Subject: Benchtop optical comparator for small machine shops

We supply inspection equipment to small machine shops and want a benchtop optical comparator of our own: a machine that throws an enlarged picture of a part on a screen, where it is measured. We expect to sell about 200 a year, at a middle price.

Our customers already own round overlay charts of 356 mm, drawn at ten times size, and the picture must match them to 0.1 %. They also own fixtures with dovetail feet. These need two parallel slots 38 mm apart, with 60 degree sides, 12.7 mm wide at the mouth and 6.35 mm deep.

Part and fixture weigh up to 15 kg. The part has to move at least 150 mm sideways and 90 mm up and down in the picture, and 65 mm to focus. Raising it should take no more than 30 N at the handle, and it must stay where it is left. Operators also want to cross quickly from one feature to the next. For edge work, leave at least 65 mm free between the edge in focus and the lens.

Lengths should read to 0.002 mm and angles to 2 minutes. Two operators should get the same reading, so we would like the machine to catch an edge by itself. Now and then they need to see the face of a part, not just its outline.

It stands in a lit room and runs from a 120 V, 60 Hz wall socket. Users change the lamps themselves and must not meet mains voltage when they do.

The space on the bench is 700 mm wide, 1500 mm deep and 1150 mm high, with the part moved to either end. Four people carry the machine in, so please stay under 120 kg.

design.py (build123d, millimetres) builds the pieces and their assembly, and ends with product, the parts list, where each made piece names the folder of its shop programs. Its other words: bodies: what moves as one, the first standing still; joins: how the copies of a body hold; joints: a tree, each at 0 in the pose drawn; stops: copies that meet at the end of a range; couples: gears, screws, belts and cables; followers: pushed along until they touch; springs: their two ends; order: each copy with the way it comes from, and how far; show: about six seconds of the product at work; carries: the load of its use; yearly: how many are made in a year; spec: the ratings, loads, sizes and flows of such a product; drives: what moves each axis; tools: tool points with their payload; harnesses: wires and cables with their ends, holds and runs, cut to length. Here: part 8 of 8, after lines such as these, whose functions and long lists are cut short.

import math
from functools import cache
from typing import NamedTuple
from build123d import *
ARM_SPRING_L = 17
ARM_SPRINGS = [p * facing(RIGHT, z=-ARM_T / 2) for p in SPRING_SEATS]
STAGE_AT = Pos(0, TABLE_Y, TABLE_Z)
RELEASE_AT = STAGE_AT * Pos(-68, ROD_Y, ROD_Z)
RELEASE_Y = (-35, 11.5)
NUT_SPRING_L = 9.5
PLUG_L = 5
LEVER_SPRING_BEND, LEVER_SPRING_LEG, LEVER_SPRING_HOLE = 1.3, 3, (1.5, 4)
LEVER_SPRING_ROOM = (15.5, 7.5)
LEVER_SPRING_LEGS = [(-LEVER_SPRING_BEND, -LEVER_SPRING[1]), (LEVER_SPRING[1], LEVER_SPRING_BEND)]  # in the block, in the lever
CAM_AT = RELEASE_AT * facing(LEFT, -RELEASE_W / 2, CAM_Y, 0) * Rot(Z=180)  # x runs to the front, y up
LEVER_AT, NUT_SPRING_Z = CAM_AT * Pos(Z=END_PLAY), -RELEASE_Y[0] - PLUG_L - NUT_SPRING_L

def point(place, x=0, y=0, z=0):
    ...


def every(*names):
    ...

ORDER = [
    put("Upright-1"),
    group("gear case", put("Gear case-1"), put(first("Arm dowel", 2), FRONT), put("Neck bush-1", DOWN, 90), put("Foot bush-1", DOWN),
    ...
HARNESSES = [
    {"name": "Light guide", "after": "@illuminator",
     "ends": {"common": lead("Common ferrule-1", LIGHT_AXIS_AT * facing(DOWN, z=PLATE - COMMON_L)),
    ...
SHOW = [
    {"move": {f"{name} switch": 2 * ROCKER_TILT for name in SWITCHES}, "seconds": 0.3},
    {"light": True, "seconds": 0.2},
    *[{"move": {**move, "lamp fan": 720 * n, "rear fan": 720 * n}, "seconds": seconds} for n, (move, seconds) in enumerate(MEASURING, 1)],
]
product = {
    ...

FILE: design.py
    "springs": [
        {"copy": "Half nut spring-1", "from": ["saddle", point(RELEASE_AT, y=RELEASE_Y[0] + PLUG_L)],
         "to": ["half nut", point(RELEASE_AT, y=RELEASE_Y[0] + PLUG_L + NUT_SPRING_L)]},
        {"copy": "Lever spring-1", "from": ["saddle", point(CAM_AT, *LEVER_SPRING_LEGS[0], -LEVER_SPRING_ROOM[1] - LEVER_SPRING_LEG)],
         "to": ["release", point(LEVER_AT, *LEVER_SPRING_LEGS[1], LEVER_SPRING_LEG)]},
        *[{"copy": f"Arm spring-{n + 1}", "from": ["frame", point(ARM_SPRINGS[n])], "to": [arm, point(ARM_SPRINGS[n], z=ARM_SPRING_L)]}
          for n, arm in enumerate(("roller arm", "encoder arm"))],
    ],
    "drives": [
        {"joint": "lamp fan", "by": every("Lamp fan case", "Lamp fan rotor"), "rated": 0.002, "peak": 0.004, "speed": 18000},
        {"joint": "rear fan", "by": every("Rear fan case", "Rear fan rotor"), "rated": 0.005, "peak": 0.008, "speed": 18000},
    ],
    "tools": [{"on": "Table-1", "at": point(STAGE_AT), "payload_kg": 20}],
    "carries": [{"on": ["Table-1"], "newtons": 200}],
    "harnesses": HARNESSES,
    "order": ORDER,
    "show": SHOW,
    "spec": {
        "size": [472, 1324, 1033], "grams": 100000, "volts": 120, "watts": 480,  # all with the readout
        "mates": [["Guide post-1", "rod LM20"], ["Guide post-2", "rod LM20"]],
        "work": [{"drive": "lift wheel", "by": "hand", "out": "lift", "travel": 104, "newtons": 200},
                 {"drive": "table wheel", "by": "finger", "out": "table", "travel": 165, "newtons": 20},
                 {"drive": "focus knob", "by": "finger", "out": "focus", "travel": 76, "newtons": 20}],
    },
}
